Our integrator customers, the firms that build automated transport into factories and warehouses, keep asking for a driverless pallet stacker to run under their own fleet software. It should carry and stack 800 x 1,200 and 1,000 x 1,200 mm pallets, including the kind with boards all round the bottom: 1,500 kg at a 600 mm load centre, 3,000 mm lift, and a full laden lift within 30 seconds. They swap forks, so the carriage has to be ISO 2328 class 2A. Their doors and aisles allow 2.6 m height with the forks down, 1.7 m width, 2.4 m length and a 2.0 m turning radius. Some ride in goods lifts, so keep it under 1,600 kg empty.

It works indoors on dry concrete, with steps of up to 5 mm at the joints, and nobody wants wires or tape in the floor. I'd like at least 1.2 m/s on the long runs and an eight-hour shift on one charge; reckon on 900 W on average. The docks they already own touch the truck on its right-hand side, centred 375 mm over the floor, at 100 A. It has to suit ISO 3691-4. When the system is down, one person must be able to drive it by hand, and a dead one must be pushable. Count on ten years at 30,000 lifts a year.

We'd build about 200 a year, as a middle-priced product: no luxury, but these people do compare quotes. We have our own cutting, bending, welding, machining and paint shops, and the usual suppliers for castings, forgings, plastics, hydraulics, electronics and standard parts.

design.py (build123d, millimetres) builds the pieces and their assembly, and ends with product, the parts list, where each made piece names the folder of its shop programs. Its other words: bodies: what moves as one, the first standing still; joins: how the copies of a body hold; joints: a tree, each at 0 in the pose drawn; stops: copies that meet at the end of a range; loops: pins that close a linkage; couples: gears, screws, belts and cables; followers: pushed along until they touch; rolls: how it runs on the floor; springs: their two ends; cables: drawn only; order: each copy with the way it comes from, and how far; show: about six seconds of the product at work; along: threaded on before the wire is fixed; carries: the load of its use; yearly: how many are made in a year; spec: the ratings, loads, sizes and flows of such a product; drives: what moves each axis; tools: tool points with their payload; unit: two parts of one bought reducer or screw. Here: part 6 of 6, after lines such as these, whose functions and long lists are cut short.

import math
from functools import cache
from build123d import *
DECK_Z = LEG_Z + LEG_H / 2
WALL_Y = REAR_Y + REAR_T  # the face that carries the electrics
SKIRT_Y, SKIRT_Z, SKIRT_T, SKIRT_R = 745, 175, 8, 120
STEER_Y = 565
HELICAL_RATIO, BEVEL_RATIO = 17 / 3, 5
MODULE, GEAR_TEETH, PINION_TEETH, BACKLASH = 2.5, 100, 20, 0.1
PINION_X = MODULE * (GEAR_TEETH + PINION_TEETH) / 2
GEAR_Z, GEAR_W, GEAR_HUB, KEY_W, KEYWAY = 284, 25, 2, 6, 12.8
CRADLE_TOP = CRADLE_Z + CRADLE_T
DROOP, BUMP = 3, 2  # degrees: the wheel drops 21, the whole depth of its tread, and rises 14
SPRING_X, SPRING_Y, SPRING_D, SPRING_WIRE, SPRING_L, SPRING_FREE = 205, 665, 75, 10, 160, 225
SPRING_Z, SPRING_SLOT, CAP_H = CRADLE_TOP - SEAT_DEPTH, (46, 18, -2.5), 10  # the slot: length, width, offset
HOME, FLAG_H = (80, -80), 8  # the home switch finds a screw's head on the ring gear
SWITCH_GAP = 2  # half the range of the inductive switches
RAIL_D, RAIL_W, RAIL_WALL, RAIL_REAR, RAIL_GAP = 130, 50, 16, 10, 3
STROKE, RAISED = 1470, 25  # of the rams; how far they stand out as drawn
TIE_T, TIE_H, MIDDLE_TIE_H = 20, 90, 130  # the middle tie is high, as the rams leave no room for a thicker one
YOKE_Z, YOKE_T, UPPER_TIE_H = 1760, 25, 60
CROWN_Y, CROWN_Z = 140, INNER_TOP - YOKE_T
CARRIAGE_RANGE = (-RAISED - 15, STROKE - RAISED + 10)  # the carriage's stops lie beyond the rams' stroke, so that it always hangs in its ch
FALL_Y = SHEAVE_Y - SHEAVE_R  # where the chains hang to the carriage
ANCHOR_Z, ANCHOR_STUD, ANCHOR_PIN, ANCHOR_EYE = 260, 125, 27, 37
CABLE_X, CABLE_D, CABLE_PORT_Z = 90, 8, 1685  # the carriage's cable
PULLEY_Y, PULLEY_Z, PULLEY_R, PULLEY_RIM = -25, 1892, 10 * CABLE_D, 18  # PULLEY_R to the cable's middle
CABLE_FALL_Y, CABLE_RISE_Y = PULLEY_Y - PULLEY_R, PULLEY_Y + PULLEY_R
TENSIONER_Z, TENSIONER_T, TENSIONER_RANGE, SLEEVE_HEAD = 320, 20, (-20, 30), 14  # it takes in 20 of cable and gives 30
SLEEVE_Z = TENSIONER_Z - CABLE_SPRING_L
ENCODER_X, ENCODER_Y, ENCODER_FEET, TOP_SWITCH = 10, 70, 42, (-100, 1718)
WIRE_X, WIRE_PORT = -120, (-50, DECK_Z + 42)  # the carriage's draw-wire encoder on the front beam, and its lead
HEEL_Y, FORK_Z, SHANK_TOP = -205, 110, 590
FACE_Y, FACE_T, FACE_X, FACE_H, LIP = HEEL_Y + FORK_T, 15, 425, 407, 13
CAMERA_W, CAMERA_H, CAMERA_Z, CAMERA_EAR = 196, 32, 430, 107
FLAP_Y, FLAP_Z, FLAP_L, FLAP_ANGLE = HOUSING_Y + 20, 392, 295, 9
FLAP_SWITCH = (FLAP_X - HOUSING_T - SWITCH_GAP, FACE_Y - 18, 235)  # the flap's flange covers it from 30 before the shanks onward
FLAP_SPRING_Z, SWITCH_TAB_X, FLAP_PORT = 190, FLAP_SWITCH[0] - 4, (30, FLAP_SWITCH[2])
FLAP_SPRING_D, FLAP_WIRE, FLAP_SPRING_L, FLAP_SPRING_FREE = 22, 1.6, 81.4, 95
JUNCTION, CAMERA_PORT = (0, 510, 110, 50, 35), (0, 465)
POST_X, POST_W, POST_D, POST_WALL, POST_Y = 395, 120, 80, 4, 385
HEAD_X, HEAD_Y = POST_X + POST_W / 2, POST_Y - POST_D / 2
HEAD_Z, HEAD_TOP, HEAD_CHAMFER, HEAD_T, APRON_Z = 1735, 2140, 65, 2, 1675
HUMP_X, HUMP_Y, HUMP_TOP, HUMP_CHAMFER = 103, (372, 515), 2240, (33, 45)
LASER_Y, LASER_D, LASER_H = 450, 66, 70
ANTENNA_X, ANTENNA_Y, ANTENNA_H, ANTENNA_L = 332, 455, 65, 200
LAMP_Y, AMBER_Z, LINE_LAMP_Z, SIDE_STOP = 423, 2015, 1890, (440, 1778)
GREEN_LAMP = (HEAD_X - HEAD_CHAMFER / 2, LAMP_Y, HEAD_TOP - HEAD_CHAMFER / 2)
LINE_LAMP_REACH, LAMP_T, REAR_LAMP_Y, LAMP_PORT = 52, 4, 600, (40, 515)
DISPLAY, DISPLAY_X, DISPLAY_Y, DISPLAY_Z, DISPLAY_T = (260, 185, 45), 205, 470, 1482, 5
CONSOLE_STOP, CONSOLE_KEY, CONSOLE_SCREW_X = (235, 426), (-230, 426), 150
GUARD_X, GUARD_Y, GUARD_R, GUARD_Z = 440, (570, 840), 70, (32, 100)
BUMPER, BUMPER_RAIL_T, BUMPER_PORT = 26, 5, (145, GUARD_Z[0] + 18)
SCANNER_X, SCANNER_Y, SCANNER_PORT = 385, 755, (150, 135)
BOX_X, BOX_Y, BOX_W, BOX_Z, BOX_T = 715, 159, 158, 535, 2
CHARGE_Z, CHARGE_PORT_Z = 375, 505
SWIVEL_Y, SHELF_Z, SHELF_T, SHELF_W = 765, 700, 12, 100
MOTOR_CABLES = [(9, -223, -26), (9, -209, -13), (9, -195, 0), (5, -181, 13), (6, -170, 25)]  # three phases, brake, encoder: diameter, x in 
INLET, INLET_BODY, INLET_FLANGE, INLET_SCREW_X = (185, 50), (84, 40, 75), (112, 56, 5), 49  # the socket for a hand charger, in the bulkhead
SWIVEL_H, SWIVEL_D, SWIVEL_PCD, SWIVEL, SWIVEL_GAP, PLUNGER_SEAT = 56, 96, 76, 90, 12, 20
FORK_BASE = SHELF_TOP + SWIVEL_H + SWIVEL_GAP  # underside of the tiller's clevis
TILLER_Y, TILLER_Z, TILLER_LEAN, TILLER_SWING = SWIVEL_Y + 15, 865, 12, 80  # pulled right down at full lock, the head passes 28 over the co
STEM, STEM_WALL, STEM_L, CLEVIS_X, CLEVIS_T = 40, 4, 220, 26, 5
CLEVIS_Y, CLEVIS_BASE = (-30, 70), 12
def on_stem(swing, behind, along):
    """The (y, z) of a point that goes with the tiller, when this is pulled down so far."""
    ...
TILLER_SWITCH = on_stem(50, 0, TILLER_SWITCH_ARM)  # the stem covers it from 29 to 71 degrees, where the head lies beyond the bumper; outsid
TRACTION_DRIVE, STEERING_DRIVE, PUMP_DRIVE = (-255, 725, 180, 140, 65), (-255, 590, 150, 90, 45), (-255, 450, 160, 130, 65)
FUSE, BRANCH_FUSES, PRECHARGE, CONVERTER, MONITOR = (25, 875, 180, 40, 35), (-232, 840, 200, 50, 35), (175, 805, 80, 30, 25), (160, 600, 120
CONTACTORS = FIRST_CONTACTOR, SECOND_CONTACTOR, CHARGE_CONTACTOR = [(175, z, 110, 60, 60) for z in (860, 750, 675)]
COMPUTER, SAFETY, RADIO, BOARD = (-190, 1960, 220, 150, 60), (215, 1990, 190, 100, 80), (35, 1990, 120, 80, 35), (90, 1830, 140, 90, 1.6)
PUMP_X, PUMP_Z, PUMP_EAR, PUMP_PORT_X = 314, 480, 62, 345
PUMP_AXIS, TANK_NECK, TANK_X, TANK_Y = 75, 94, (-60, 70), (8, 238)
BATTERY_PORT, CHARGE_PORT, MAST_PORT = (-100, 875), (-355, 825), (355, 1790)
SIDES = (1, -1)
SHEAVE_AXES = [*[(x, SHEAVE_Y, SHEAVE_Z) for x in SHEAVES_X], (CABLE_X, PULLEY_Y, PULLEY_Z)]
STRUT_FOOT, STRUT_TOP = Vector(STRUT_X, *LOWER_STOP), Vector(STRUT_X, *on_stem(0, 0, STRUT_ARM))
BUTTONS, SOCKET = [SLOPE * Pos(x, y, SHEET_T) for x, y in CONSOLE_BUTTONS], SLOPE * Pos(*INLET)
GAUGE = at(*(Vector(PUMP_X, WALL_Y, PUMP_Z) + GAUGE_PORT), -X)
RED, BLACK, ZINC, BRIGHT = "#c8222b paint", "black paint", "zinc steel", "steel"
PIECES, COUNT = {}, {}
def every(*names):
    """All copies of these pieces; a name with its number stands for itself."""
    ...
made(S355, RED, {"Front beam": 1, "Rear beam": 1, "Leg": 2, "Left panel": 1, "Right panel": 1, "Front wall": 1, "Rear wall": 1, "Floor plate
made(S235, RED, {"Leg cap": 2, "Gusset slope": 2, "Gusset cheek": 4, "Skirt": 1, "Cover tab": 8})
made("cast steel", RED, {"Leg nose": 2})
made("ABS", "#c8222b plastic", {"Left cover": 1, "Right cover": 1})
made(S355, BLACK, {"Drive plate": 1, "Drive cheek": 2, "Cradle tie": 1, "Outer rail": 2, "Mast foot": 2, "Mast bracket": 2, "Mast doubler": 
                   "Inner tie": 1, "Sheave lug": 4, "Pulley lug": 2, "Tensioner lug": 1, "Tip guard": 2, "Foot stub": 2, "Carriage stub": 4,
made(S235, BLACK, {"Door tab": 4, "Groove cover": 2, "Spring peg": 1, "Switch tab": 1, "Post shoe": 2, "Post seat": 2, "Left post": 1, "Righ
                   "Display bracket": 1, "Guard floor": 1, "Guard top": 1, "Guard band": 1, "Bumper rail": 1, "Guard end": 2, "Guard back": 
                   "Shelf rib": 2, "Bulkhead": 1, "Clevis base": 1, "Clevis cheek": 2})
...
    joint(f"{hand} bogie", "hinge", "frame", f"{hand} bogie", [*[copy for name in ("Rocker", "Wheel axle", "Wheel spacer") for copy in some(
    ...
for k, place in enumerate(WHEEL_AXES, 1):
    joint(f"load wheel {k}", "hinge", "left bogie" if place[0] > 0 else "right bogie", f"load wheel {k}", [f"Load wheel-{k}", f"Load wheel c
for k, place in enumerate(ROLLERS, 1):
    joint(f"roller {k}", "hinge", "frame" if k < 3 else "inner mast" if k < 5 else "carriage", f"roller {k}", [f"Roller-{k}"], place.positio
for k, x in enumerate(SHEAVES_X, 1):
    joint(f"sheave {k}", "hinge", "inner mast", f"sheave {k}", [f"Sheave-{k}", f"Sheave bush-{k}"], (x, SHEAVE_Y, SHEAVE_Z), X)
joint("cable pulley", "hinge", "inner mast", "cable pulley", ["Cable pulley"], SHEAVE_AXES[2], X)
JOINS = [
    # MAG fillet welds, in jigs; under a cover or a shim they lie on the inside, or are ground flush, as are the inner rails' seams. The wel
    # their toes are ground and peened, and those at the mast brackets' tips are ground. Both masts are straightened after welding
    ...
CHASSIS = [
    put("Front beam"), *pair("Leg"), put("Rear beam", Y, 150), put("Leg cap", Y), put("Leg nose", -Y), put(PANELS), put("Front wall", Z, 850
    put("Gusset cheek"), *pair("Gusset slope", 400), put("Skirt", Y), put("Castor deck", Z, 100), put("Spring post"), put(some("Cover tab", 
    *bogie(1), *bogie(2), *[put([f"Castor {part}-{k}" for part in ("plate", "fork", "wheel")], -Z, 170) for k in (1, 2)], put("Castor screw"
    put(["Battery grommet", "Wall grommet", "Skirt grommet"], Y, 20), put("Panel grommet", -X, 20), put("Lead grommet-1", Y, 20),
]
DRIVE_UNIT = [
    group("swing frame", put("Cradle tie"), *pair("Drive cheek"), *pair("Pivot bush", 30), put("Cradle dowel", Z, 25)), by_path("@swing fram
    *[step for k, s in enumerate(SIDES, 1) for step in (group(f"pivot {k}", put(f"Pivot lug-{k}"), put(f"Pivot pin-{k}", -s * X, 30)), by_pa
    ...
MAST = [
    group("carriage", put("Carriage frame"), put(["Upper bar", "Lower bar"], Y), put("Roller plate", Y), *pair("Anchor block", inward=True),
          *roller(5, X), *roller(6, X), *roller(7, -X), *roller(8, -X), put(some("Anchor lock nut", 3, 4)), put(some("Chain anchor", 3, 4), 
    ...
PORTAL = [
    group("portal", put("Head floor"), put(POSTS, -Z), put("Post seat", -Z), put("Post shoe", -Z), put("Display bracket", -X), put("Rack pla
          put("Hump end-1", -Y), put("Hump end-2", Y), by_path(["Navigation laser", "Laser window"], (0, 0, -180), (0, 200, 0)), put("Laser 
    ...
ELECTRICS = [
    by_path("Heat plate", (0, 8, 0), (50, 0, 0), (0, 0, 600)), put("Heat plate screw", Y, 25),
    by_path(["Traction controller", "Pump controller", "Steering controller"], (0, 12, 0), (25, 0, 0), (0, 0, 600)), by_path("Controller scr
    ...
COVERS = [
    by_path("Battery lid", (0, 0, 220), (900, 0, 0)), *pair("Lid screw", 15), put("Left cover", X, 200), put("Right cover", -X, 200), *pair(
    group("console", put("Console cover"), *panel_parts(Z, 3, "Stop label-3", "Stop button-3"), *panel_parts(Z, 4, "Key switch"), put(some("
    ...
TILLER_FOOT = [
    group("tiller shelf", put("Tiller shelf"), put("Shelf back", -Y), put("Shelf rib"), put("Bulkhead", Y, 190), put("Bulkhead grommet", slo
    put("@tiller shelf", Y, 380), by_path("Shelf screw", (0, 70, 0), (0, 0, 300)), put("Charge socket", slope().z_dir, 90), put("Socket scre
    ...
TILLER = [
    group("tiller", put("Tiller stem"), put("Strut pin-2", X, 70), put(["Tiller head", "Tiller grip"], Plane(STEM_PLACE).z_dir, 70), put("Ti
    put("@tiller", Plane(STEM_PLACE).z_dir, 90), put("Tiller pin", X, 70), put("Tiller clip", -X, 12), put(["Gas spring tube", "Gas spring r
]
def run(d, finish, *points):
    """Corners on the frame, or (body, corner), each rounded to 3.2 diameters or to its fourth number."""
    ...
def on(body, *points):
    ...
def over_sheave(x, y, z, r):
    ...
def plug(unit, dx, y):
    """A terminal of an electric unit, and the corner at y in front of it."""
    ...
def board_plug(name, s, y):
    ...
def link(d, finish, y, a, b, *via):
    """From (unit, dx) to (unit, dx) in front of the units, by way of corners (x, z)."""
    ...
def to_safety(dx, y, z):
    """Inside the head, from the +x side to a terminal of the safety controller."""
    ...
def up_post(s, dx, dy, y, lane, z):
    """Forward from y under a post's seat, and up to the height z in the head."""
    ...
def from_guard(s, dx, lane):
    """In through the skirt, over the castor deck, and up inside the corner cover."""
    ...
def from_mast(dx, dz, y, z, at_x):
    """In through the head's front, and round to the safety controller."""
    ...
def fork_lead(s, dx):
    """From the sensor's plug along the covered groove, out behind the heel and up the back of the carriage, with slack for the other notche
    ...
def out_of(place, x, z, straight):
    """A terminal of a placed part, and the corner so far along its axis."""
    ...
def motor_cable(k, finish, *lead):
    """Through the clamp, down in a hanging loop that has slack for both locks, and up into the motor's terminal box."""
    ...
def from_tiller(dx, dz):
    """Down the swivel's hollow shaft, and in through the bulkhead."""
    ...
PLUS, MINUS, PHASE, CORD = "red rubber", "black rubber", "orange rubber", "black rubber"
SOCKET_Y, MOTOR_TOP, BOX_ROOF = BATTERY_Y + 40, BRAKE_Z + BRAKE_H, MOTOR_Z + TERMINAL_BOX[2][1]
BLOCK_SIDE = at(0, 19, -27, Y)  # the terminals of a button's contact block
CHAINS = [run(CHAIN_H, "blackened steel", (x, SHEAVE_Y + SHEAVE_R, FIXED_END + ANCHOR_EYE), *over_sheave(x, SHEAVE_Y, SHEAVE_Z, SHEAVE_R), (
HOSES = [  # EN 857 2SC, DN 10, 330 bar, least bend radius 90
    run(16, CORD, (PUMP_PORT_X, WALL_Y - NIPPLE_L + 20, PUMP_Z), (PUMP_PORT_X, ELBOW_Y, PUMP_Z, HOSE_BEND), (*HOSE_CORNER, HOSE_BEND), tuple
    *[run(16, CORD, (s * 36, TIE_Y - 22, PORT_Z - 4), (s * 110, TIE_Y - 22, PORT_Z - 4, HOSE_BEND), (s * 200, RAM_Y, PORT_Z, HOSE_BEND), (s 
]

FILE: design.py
POWER = [  # 70 mm2 as far as the branch fuses; 35 mm2 for traction and pump, 6 mm2 for steering; 16 mm2 to the motor and the charging plate
    *[run(16, colour, (BATTERY_PORT[0] + dx, SOCKET_Y, BATTERY_PORT[1] - 3), (BATTERY_PORT[0] + dx, y, BATTERY_PORT[1] - 3), *plug(*to, y)[::-1]) for colour, dx, y, to in ((PLUS, 8.5, 474, (FUSE, -10)), (MINUS, -8.5, 560, (BRANCH_FUSES, 26)))],
    link(16, PLUS, 499, (FUSE, 56), (FIRST_CONTACTOR, 22)), link(16, PLUS, 499, (FIRST_CONTACTOR, -22), (SECOND_CONTACTOR, -22)), link(16, PLUS, 520, (SECOND_CONTACTOR, 22), (BRANCH_FUSES, 66)),
    *[link(3, PLUS, 460, (PRECHARGE, 10 * s), (SECOND_CONTACTOR, 10 * s)) for s in SIDES],
    *[link(d, colour, y, (BRANCH_FUSES, x - BRANCH_FUSES[0]), (unit, x - unit[0])) for unit, d, y, places in ((TRACTION_DRIVE, 12, 498, (-300, -286)), (PUMP_DRIVE, 12, 498, (-271, -257)), (STEERING_DRIVE, 6, 488, (-245, -237)))
      for colour, x in zip((PLUS, MINUS), places)],
    *[motor_cable(k, PHASE, plug(TRACTION_DRIVE, MOTOR_CABLES[k][1] - TRACTION_DRIVE[0], 0)[0]) for k in range(3)],
    *[run(12, colour, *plug(PUMP_DRIVE, dx, y), (PUMP_DRIVE[0] + dx, y, z), (PUMP_X + 25 * s, y, z), (PUMP_X + 25 * s, WALL_Y + PUMP_AXIS, z), (PUMP_X + 25 * s, WALL_Y + PUMP_AXIS, PUMP_Z + 246))
      for colour, dx, y, z, s in ((PLUS, -31, 545, 775, -1), (MINUS, -45, 545, 790, 1))],
    *[run(9, colour, (20 - BOX_X, BOX_Y, CHARGE_Z + 52 * s), (-640, BOX_Y, CHARGE_Z + 52 * s), (-520, BOX_Y + 6 * s, CHARGE_PORT_Z), (CHARGE_PORT[0] - 6 * s, BOX_Y + 6 * s, CHARGE_PORT_Z), (CHARGE_PORT[0] - 6 * s, 300, CHARGE_PORT[1] + 3),
          (CHARGE_PORT[0] - 6 * s, y, CHARGE_PORT[1] + 3), *via, *plug(*to, y)[::-1])
      for colour, s, y, via, to in ((PLUS, 1, 560, [(100, 560, 805)], (CHARGE_CONTACTOR, -22)), (MINUS, -1, 515, [], (BRANCH_FUSES, 8)))],
    link(9, PLUS, 574, (CHARGE_CONTACTOR, 22), (FUSE, 32), (197, 760), (100, 850)),
    # The hand charger's socket: plus to its own fuse, minus to the minus bar
    run(9, PLUS, *out_of(SOCKET, 22, -INLET_BODY[2], -28), (165, 555, 685), (45, 460, 805), *plug(FUSE, -40, 450)[::-1]),
    run(9, MINUS, *out_of(SOCKET, -22, -INLET_BODY[2], -36), (125, 570, 680), (-5, 565, 785), *plug(BRANCH_FUSES, 40, 520)[::-1]),
    # The converter's return to the minus bar
    run(6, MINUS, *plug(CONVERTER, -18, 466), (35, 505, 780), (-160, 450, 815), *plug(BRANCH_FUSES, 51, 436)[::-1]),
]
CONTROL = [
    run(6, CORD, *plug(FUSE, 11, 452), (FUSE[0], 490, 905), (CONSOLE_KEY[0], 490, 905), (CONSOLE_KEY[0], CONSOLE_KEY[1] + 19, 905)),
    run(6, CORD, (CONSOLE_KEY[0] + 10, CONSOLE_KEY[1] + 8, 912), (100, CONSOLE_KEY[1] + 8, 912), (100, 462, 840), (110, 462, 680), *plug(CONVERTER, -30, 462)[::-1]),
    run(5, CORD, (CONSOLE_KEY[0] + 10, CONSOLE_KEY[1] - 4, 903), (-135, 432, 903), (-135, 432, 740), *plug(MONITOR, -46, 436)[::-1]),
    # Reset and start buttons, the socket's pilot contacts, the pressure sensor
    run(4, CORD, *out_of(BUTTONS[0] * BLOCK_SIDE, 0, 0, 16), (-75, 480, 715), *plug(MONITOR, -6, 426)[::-1]),
    run(4, CORD, *out_of(BUTTONS[1] * BLOCK_SIDE, 0, 0, 16), (50, 455, 690), *plug(MONITOR, 12, 428)[::-1]),
    run(4, CORD, *out_of(SOCKET, 0, -INLET_BODY[2], -8), (85, 475, 625), *plug(MONITOR, 41, 426)[::-1]),
    run(5, CORD, *out_of(GAUGE, 0, 50, 8), (155, 435, 540), (120, 425, 560), *plug(MONITOR, 21, 438)[::-1]),
    run(8, CORD, *plug(CONVERTER, 28, 460), (243, 460, 640), (243, 430, 770), *up_post(1, -6, -5, 430, 845, 1900)[1:], *to_safety(64, 480, 1900)),
    run(5, CORD, (CONSOLE_STOP[0], CONSOLE_STOP[1] + 19, 903), (CONSOLE_STOP[0], 490, 903), *up_post(1, 1, -9, 490, 842, 1940), *to_safety(56, 490, 1940)),
    *[run(5, CORD, *plug(unit, 0, y), (unit[0] + 15, y, unit[1] + 35), *up_post(1, dx, dy, y, lane, z), *to_safety(to, head, z)) for unit, y, dx, dy, lane, z, to, head in
      ((FIRST_CONTACTOR, 465, 7, -6, 850, 1932, 48, 498), (SECOND_CONTACTOR, 478, 8, 0, 858, 1924, 40, 505))],
    run(5, CORD, *plug(CHARGE_CONTACTOR, 0, 476), (100, 476, 790), (-120, 535, 800), *up_post(-1, 8, -3, 535, 858, 1905), (-300, 470, 1905), *board_plug("contactor", 0, 470)[::-1]),
    run(6, CORD, *plug(TRACTION_DRIVE, -62, 480), (-317, 480, 852), *up_post(-1, -6, -5, 480, 852, 1918), (-300, 460, 1918), *plug(COMPUTER, -78, 460)[::-1]),
    run(8, CORD, *plug(MONITOR, -56, 448), (-118, 448, 740), (-118, 455, 790), (-322, 455, 790), (-334, 445, 842), *up_post(-1, 1, -8, 455, 842, 1935)[1:], (-300, 520, 1935), (SAFETY[0] - 64, 520, 1935), *plug(SAFETY, -64, 520)[::-1]),
    link(5, CORD, 476, (TRACTION_DRIVE, -55), (PUMP_DRIVE, -54)), link(5, CORD, 476, (PUMP_DRIVE, 30), (STEERING_DRIVE, 30)),
    run(5, CORD, (BATTERY_PORT[0], SOCKET_Y, BATTERY_PORT[1] + 11), (BATTERY_PORT[0], 450, BATTERY_PORT[1] + 11), (-125, 475, 894), (-145, 486, 860), (-145, 486, 650), *plug(STEERING_DRIVE, 46, 486)[::-1]),
    link(5, CORD, 475, (MONITOR, -82), (TRACTION_DRIVE, -6)), link(5, CORD, 462, (MONITOR, -74), (STEERING_DRIVE, 38)),
    run(5, CORD, *plug(MONITOR, -65, 436), (-120, 436, 590), (-150, 436, 490), (-165, 480, 455), *plug(PUMP_DRIVE, 50, 480)[::-1]),
    *[motor_cable(k, CORD, (MOTOR_CABLES[k][1], y, TRACTION_DRIVE[1]), (-90, y, 690), *plug(MONITOR, dx, y)[::-1]) for k, dx, y in ((3, -26, 468), (4, -36, 478))],
    run(5, CORD, *on("steered unit", (-60, STEER_Y + 22, MOTOR_TOP - 20), (-78, STEER_Y + 22, MOTOR_TOP - 20), (-78, STEER_Y + 22, BOX_ROOF))),
    run(4, CORD, *on("steered unit", (-22, STEER_Y - 4, MOTOR_TOP + 14), (-70, STEER_Y - 14, MOTOR_TOP + 14), (-70, STEER_Y - 14, BOX_ROOF))),
    run(5, CORD, *plug(MONITOR, 82, 436), (90, 436, 555), (228, 436, 555), (250, 600, 555), (PUMP_X - 22, 600, PUMP_Z), (PUMP_X - 22, WALL_Y + 190, PUMP_Z)),
    run(8, PHASE, *plug(STEERING_DRIVE, -30, 520), (-285, 520, 530), (-230, 520, 528), (-180, 465, 525), (-140, 415, 525), (80, 415, 500), *on("cradle", (PINION_X - 6, 470, CRADLE_TOP + 174), (PINION_X - 6, STEER_Y - 52, CRADLE_TOP + 174))),
    run(5, CORD, *plug(MONITOR, 72, 446), (80, 446, 570), *on("cradle", (PINION_X + 6, 480, CRADLE_TOP + 187), (PINION_X + 6, STEER_Y - 52, CRADLE_TOP + 187))),
    run(4, CORD, *on("cradle", (HOME[0], STEER_Y + HOME[1], GEAR_Z + GEAR_W + FLAG_H + SWITCH_GAP + 68), (HOME[0], STEER_Y + HOME[1], 410)), (80, 425, 450), (20, 425, 600), *plug(MONITOR, 30, 432)[::-1]),
    run(5, CORD, (WIRE_X + 50, FALL_Y, WIRE_PORT[1]), (WIRE_PORT[0], FALL_Y, WIRE_PORT[1]), (WIRE_PORT[0], 160, WIRE_PORT[1]), (-110, 160, 330), (-365, 320, 340), (CHARGE_PORT[0], 335, CHARGE_PORT[1] - 9), (CHARGE_PORT[0], 420, CHARGE_PORT[1] - 9),
        (-325, 420, 803), (-105, 410, 803), (-108, 410, 690), (-31, 445, 684), *plug(MONITOR, -16, 445)[::-1]),
    *[run(6, CORD, (s * (SCANNER_X - 40), SCANNER_Y, SCANNER_PORT[1]), (s * 310, SCANNER_Y + 12, SCANNER_PORT[1]), *from_guard(s, 5, 0), *up_post(s, -4, 6, 552, 866, 1845), (s * 300, 552, 1845), (SAFETY[0] + 16 + 8 * s, 552, 1870), *plug(SAFETY, 16 + 8 * s, 552)[::-1]) for s in SIDES],
    run(4, CORD, (BUMPER_PORT[0], GUARD_Y[1], BUMPER_PORT[1]), (BUMPER_PORT[0], SKIRT_Y + 45, BUMPER_PORT[1]), *from_guard(1, -5, 8), *up_post(1, 3, 7, 540, 866, 1914), *to_safety(32, 520, 1914)),
    run(6, CORD, *on("tiller", (10, *on_stem(0, -11, STEM_L)), (10, *on_stem(0, -11, 60)), (4, *on_stem(0, -11, -25))), *from_tiller(4, 0), (70, 630, 690), (70, 456, 690), *plug(MONITOR, 62, 456)[::-1]),
    run(4, CORD, *on("tiller swivel", (-STEM / 2 - SWITCH_GAP - 46, *TILLER_SWITCH), (-85, *TILLER_SWITCH), (-60, SWIVEL_Y - 48, 830), (-3, SWIVEL_Y - 48, FORK_BASE + CLEVIS_BASE + 22)), *from_tiller(-6, 0), (60, 625, 685), (60, 464, 685),
        *plug(MONITOR, 52, 464)[::-1]),
    run(3, CORD, (10, SWIVEL_Y - 22, SHELF_Z - 8), (25, 715, SHELF_Z - 20), *from_tiller(0, 7)[2:], (-70, 630, 688), (-110, 492, 688), (-160, 492, 640), *plug(STEERING_DRIVE, 22, 494)[::-1]),
    run(6, CORD, (290, DISPLAY_Y, DISPLAY_Z - 65), (290, 447, DISPLAY_Z - 65), (POST_X - 30, 447, DISPLAY_Z - 65), (POST_X - 30, POST_Y + 20, DISPLAY_Z - 65), (POST_X - 30, POST_Y + 20, 1470), (POST_X + 10, POST_Y + 20, 1560), (POST_X + 10, POST_Y + 8, 1700), (POST_X + 10, POST_Y + 8, 1825), (300, 482, 1825),
        (-120, 482, 1825), *plug(COMPUTER, 70, 482)[::-1]),
]
MAST_LEADS = [
    # The carriage's cable, a drag-chain hybrid, is gripped by a gland under the yoke and by one in the tensioner; it bends at ten diameters, and a loop below the tensioner takes up its travel
    run(CABLE_D, CORD, *from_mast(-5, 4, 522, 1850, -40)[::-1], *[(CABLE_X, y, CABLE_PORT_Z) for y in (150, CABLE_RISE_Y)], *over_sheave(*SHEAVE_AXES[2], PULLEY_R),
        *on("tensioner", *[(CABLE_X, CABLE_FALL_Y + y, SLEEVE_Z - 74, 32) for y in (0, 64)]), *on("carriage", (CABLE_X, CABLE_FALL_Y + 64, 240), (45, CABLE_FALL_Y + 64, 340), (JUNCTION[0] + 26, -60, 450), *plug(JUNCTION, 26, -60)[::-1])),
    run(5, CORD, (ENCODER_X + 34, ENCODER_Y, YOKE_Z + YOKE_T + 30), (CABLE_X, ENCODER_Y + 6, YOKE_Z + YOKE_T + 18), (CABLE_X, 170, YOKE_Z + YOKE_T + 18), (MAST_PORT[0] - 40, 185, YOKE_Z + YOKE_T + 24), *from_mast(5, 4, 530, 1860, -30)),
    run(4, CORD, (TOP_SWITCH[0], RAIL_REAR + TIE_T + SWITCH_GAP + 68, TOP_SWITCH[1]), (TOP_SWITCH[0], 225, TOP_SWITCH[1]), (MAST_PORT[0], 235, MAST_PORT[1] - 6), *from_mast(0, -6, 537, 1900, -2)[1:]),
    # Draw wires; their eyes are screwed to the crown and to an anchor block
    run(1, BRIGHT, (ENCODER_X, ENCODER_Y, YOKE_Z + YOKE_T + 90), ("inner mast", (ENCODER_X, ENCODER_Y, CROWN_Z + 4))),
    run(1, BRIGHT, (WIRE_X, FALL_Y, DECK_Z + 90), ("carriage", (WIRE_X, FALL_Y, ANCHOR_Z + 4))),
    fork_lead(1, 16), fork_lead(-1, -16),
    run(5, CORD, *on("carriage", (CAMERA_PORT[0], FACE_Y - 20, CAMERA_Z + CAMERA_H / 2), (CAMERA_PORT[0], FACE_Y - 20, CAMERA_PORT[1]), (CAMERA_PORT[0], -55, CAMERA_PORT[1]), *plug(JUNCTION, 0, -55)[::-1])),
    run(4, CORD, *on("carriage", (FLAP_SWITCH[0] - 68, *FLAP_SWITCH[1:]), (FLAP_PORT[0], *FLAP_SWITCH[1:]), (FLAP_PORT[0], -115, FLAP_PORT[1]), (JUNCTION[0] + 8, -72, 440), *plug(JUNCTION, 8, -72)[::-1])),
]

HEAD_LEADS = [
    link(6, CORD, 472, (SAFETY, -56), (COMPUTER, 80), (120, 1930), (-60, 1930)), link(5, CORD, 480, (SAFETY, -48), (COMPUTER, 28), (167, 2030), (-162, 2030)), link(5, CORD, 450, (RADIO, -28), (COMPUTER, 14)),
    run(6, CORD, *plug(COMPUTER, 0, LASER_Y + 8), (COMPUTER[0], LASER_Y + 8, 2090), (0, LASER_Y + 8, 2090), (0, LASER_Y + 8, HUMP_TOP - HEAD_T - 62)),
    run(6, CORD, *plug(COMPUTER, -14, 452), (COMPUTER[0] - 14, 452, BOARD[1]), *board_plug("supply", 0, 452)[::-1]),
    *[run(3, CORD, *plug(RADIO, 14 + 10 * s, ANTENNA_Y), (RADIO[0] + 14 + 10 * s, ANTENNA_Y, 2105), (s * ANTENNA_X, ANTENNA_Y, 2105), (s * ANTENNA_X, ANTENNA_Y, HEAD_TOP - 12)) for s in SIDES],
    *[run(5, CORD, (s * (HEAD_X - 45), SIDE_STOP[0], SIDE_STOP[1]), (s * 385, *SIDE_STOP), (s * 370, 540, 1810), (SAFETY[0] - 16 + 4 * s, 540, 1880), *plug(SAFETY, -16 + 4 * s, 540)[::-1]) for s in SIDES],
    *[run(4, CORD, *board_plug("amber", s, 440), (s * 322, 440, 1876), (s * 322, LAMP_Y, AMBER_Z), (s * (HEAD_X - 22), LAMP_Y, AMBER_Z)) for s in SIDES],
    *[run(4, CORD, *board_plug("green", s, 425), (s * 316, 425, 1872), (s * 316, 410, GREEN_LAMP[2] - 50), (s * (GREEN_LAMP[0] - 50), LAMP_Y, GREEN_LAMP[2] - 50), (s * (GREEN_LAMP[0] - 15.5), LAMP_Y, GREEN_LAMP[2] - 15.5)) for s in SIDES],
    *[run(4, CORD, *board_plug("line", s, LAMP_Y - 8), (s * 415, LAMP_Y, LINE_LAMP_Z - 22), (s * (HEAD_X + LINE_LAMP_REACH - 20), LAMP_Y, LINE_LAMP_Z - 22)) for s in SIDES],
    run(4, CORD, *board_plug("rear line", 0, LAMP_PORT[1]), (*LAMP_PORT, 1775), (*LAMP_PORT, HEAD_Z - 22), (30, REAR_LAMP_Y - 20, HEAD_Z - 22)),
]

product = {
    "name": "Driverless straddle pallet stacker",
    "yearly": 200,
    "pieces": PIECES,
    "bodies": BODIES,
    "joins": JOINS,
    "joints": JOINTS,
    "stops": [
        {"joint": "lift", "at": -RAISED, "between": ["Ram rod-1", "Ram barrel-1"]},
        {"joint": "lift", "at": STROKE - RAISED, "between": ["Ram rod-1", "Ram barrel-1"]},
        {"joint": "carriage", "at": CARRIAGE_RANGE[0], "between": ["Carriage stop-1", "Inner tie-1"]},
        {"joint": "carriage", "at": CARRIAGE_RANGE[1], "between": ["Carriage stop-3", "Crown-1"]},
        {"joint": "tensioner", "at": TENSIONER_RANGE[0], "between": ["Tensioner clip-1", "Tensioner lug-1"]},
        {"joint": "tensioner", "at": TENSIONER_RANGE[1], "between": ["Tensioner sleeve-1", "Tensioner lug-1"]},
        {"joint": "float", "at": -DROOP, "between": ["Drive plate-1", "Spring post-1"]},
        {"joint": "float", "at": BUMP, "between": ["Drive plate-1", "Rear wall-1"]},
        {"joint": "flap", "at": 0, "between": ["Pallet flap-1", "Carriage frame-1"]},
        {"joint": "flap", "at": FLAP_ANGLE, "between": ["Pallet flap-1", "Carriage frame-1"]},
        {"joint": "tiller swivel", "at": -SWIVEL, "between": ["Swivel stop-3", "Swivel stop-1"]},
        {"joint": "tiller swivel", "at": SWIVEL, "between": ["Swivel stop-3", "Swivel stop-2"]},
        {"joint": "tiller", "at": 0, "between": ["Tiller stem-1", "Tiller stop-1"]},
        {"joint": "tiller", "at": TILLER_SWING, "between": ["Tiller stem-1", "Strut pin-1"]},
    ],
    "followers": [{"joint": "detent", "between": ["Plunger ball-1", "Clevis base-1"], "toward": 1}],
    "loops": [{"between": ["gas spring tube", "tiller"], "at": list(STRUT_TOP), "axis": [1, 0, 0]}],
    "couples": [
        {"follows": "carriage", "drive": "lift", "ratio": 1, "cable": True},  # the two leaf chains
        {"follows": "steering pinion", "drive": "steering", "ratio": -GEAR_TEETH / PINION_TEETH, "between": ["Pinion-1", "Ring gear-1"]},
        {"follows": "lay shaft", "drive": "traction", "ratio": -BEVEL_RATIO, "between": ["Gearbox lay shaft-1", "Gearbox output-1"], "unit": True},
        {"follows": "traction rotor", "drive": "lay shaft", "ratio": -HELICAL_RATIO, "between": ["Gearbox input-1", "Gearbox lay shaft-1"], "unit": True},
    ],
    "drives": [
        {"joint": "lift", "by": ["Ram barrel-1", "Ram rod-1"], "rated": 38000, "peak": 44500, "speed": 60, "brake": True},  # both rams at 120 bar, and at the relief valve's 140; the brake is the check valve
        {"joint": "steering", "by": ["Steering motor-1", "Steering shaft-1"], "rated": 200, "peak": 400, "speed": 60},
        {"joint": "traction", "by": ["Traction motor-1", "Traction rotor-1"], "rated": 112, "peak": 350, "speed": 700, "brake": True},
    ],
    "tools": [{"on": "Fork-1", "at": [0, HEEL_Y - 600, FORK_Z], "payload_kg": 1500}],
    "rolls": {"along": [0, -1, 0], "driven_by": "traction",
              "wheels": [["traction", "Drive tyre-1"], ["left castor wheel", "Castor wheel-1"], ["right castor wheel", "Castor wheel-2"], *[[f"load wheel {k}", f"Load wheel-{k}"] for k in (1, 2, 3, 4)]]},
    "springs": [
        *[{"copy": f"Drive spring-{k}", "from": ["cradle", [s * SPRING_X, SPRING_Y, SPRING_Z]], "to": ["frame", [s * SPRING_X, SPRING_Y, SPRING_Z + SPRING_L]]} for k, s in enumerate(SIDES, 1)],
        {"copy": "Flap spring-1", "from": ["carriage", [0, FACE_Y + FACE_T, FLAP_SPRING_Z]], "to": ["flap", [0, FACE_Y + FACE_T - FLAP_SPRING_L, FLAP_SPRING_Z]]},
        {"copy": "Tensioner spring-1", "from": ["carriage", [CABLE_X, CABLE_FALL_Y, TENSIONER_Z]], "to": ["tensioner", [CABLE_X, CABLE_FALL_Y, SLEEVE_Z]]},
    ],
    # Rails: battery 25.6 V, 350 A socket -> 300 A fuse -> two 400 A contactors in series -> branch fuses -> traction (160 A fuse; 80 A rated, 250 peak), pump (200 A; 160, 300) and steering (40 A; 20, 50) controllers.
    #   All three at rated power draw 260 A; the fuses pass the peaks for 10 s. The first contactor charges the controllers through the resistor across the second, which then closes without inrush.
    #   Charging plate 29 V, 100 A -> charge contactor (coil from the lamp board) -> 125 A fuse. The hand charger's socket -> a second 125 A fuse, with no contactor: it charges with the key off, and wakes a pack that has cut out.
    #   15 A fuse -> key switch -> converter, whose input returns to the minus bar. Converter, 24 V 10 A, both poles -> left post -> safety controller,
    #   and on from there to computer, radio, display, lasers, camera, lamp board (5 V, 0.1 A, from its own regulator) and, down the right post, the motion monitor and the three controllers' logic, which stays up in a stop.
    # Traction motor (3 x 16 mm2): traction controller. Pump motor (2 x 35 mm2): pump controller. Steering motor (one hybrid cable), tiller angle sensor and battery management: steering controller.
    #   CAN runs from these three up the right post to the computer.
    # Safety controller. In: three stop buttons, two scanners, bumper edge, the mast's top switch (it stops only the pump) and height encoder, the carriage's junction box (two tip sensors, flap switch; the camera passes on to the computer),
    #   both main contactors' mirror contacts. Out: one main contactor on each channel; a welded one prevents the next start.
    # Motion monitor, on the safety controller's bus. In: both channels of the traction encoder (passed on to its controller) and of the steering encoder, home switch, the carriage's height encoder, the key (off, manual, automatic),
    #   the tiller's brake switch and its head with the belly switch, the reset and start buttons, the pressure sensor, the socket's pilot contacts (no travel while a charger is plugged in).
    #   Out, each on two channels: safe torque off of the three controllers, the brake's coil, and the lowering valve (set by the pump controller).
    # After a stop by button, bumper or belly switch, and after switching on, the drives stay off until reset has been pressed and let go; start then begins the work.
    # The rated load stands at 111 bar. Each load is weighed at rest, just clear of where it stood; over 121 bar (110 %) only lowering is left. Lifting the rated load takes 125 bar at the pump; the relief valve ends lifting at 140.
    # Speed and steering angle choose the scanners' fields; forks first, or with the forks over 300, speed is held to 0.3 m/s. If the carriage's height differs from twice the mast's by 20, a chain is slack, and lowering and travel stop.
    #   Manual: the scanners are muted, the motion monitor holds the speed to 0.3 m/s both ways, from which the laden truck stops in 65 mm, and the brake opens only with the tiller between 29 and 71 degrees.
    #   Automatic: pulling the tiller down stops the truck. Without power, the lever on the brake frees the wheel, and a bar in the motor adaptor's rim sets it straight; both lie behind the middle cover.
    # Navigation laser, display and radio: computer. Lamps: lamp board. There is no fan.
    "cables": [*CHAINS, *HOSES, *POWER, *CONTROL, *MAST_LEADS, *HEAD_LEADS],
    "order": [*CHASSIS, *DRIVE_UNIT, *MAST, *PORTAL, *ELECTRICS, *TILLER_FOOT, *COVERS, *TILLER],
    "show": [
        {"move": {"steering": 50}, "seconds": 0.7},
        {"move": {"steering": 0}, "seconds": 0.6},
        {"move": {"traction": 360, "lift": -RAISED}, "seconds": 1.3},
        {"move": {"flap": FLAP_ANGLE}, "seconds": 0.3},
        {"move": {"lift": STROKE - RAISED}, "seconds": 2},
        {"move": {"lift": 0, "flap": 0}, "seconds": 1.4},
        {"move": {"traction": 0, "tiller": 50}, "seconds": 1},
    ],
    "carries": [{"on": every("Fork"), "newtons": 14700}],
    "spec": {"grams": 1400000, "volts": 25.6, "watts": 900, "run_hours": 8},
}
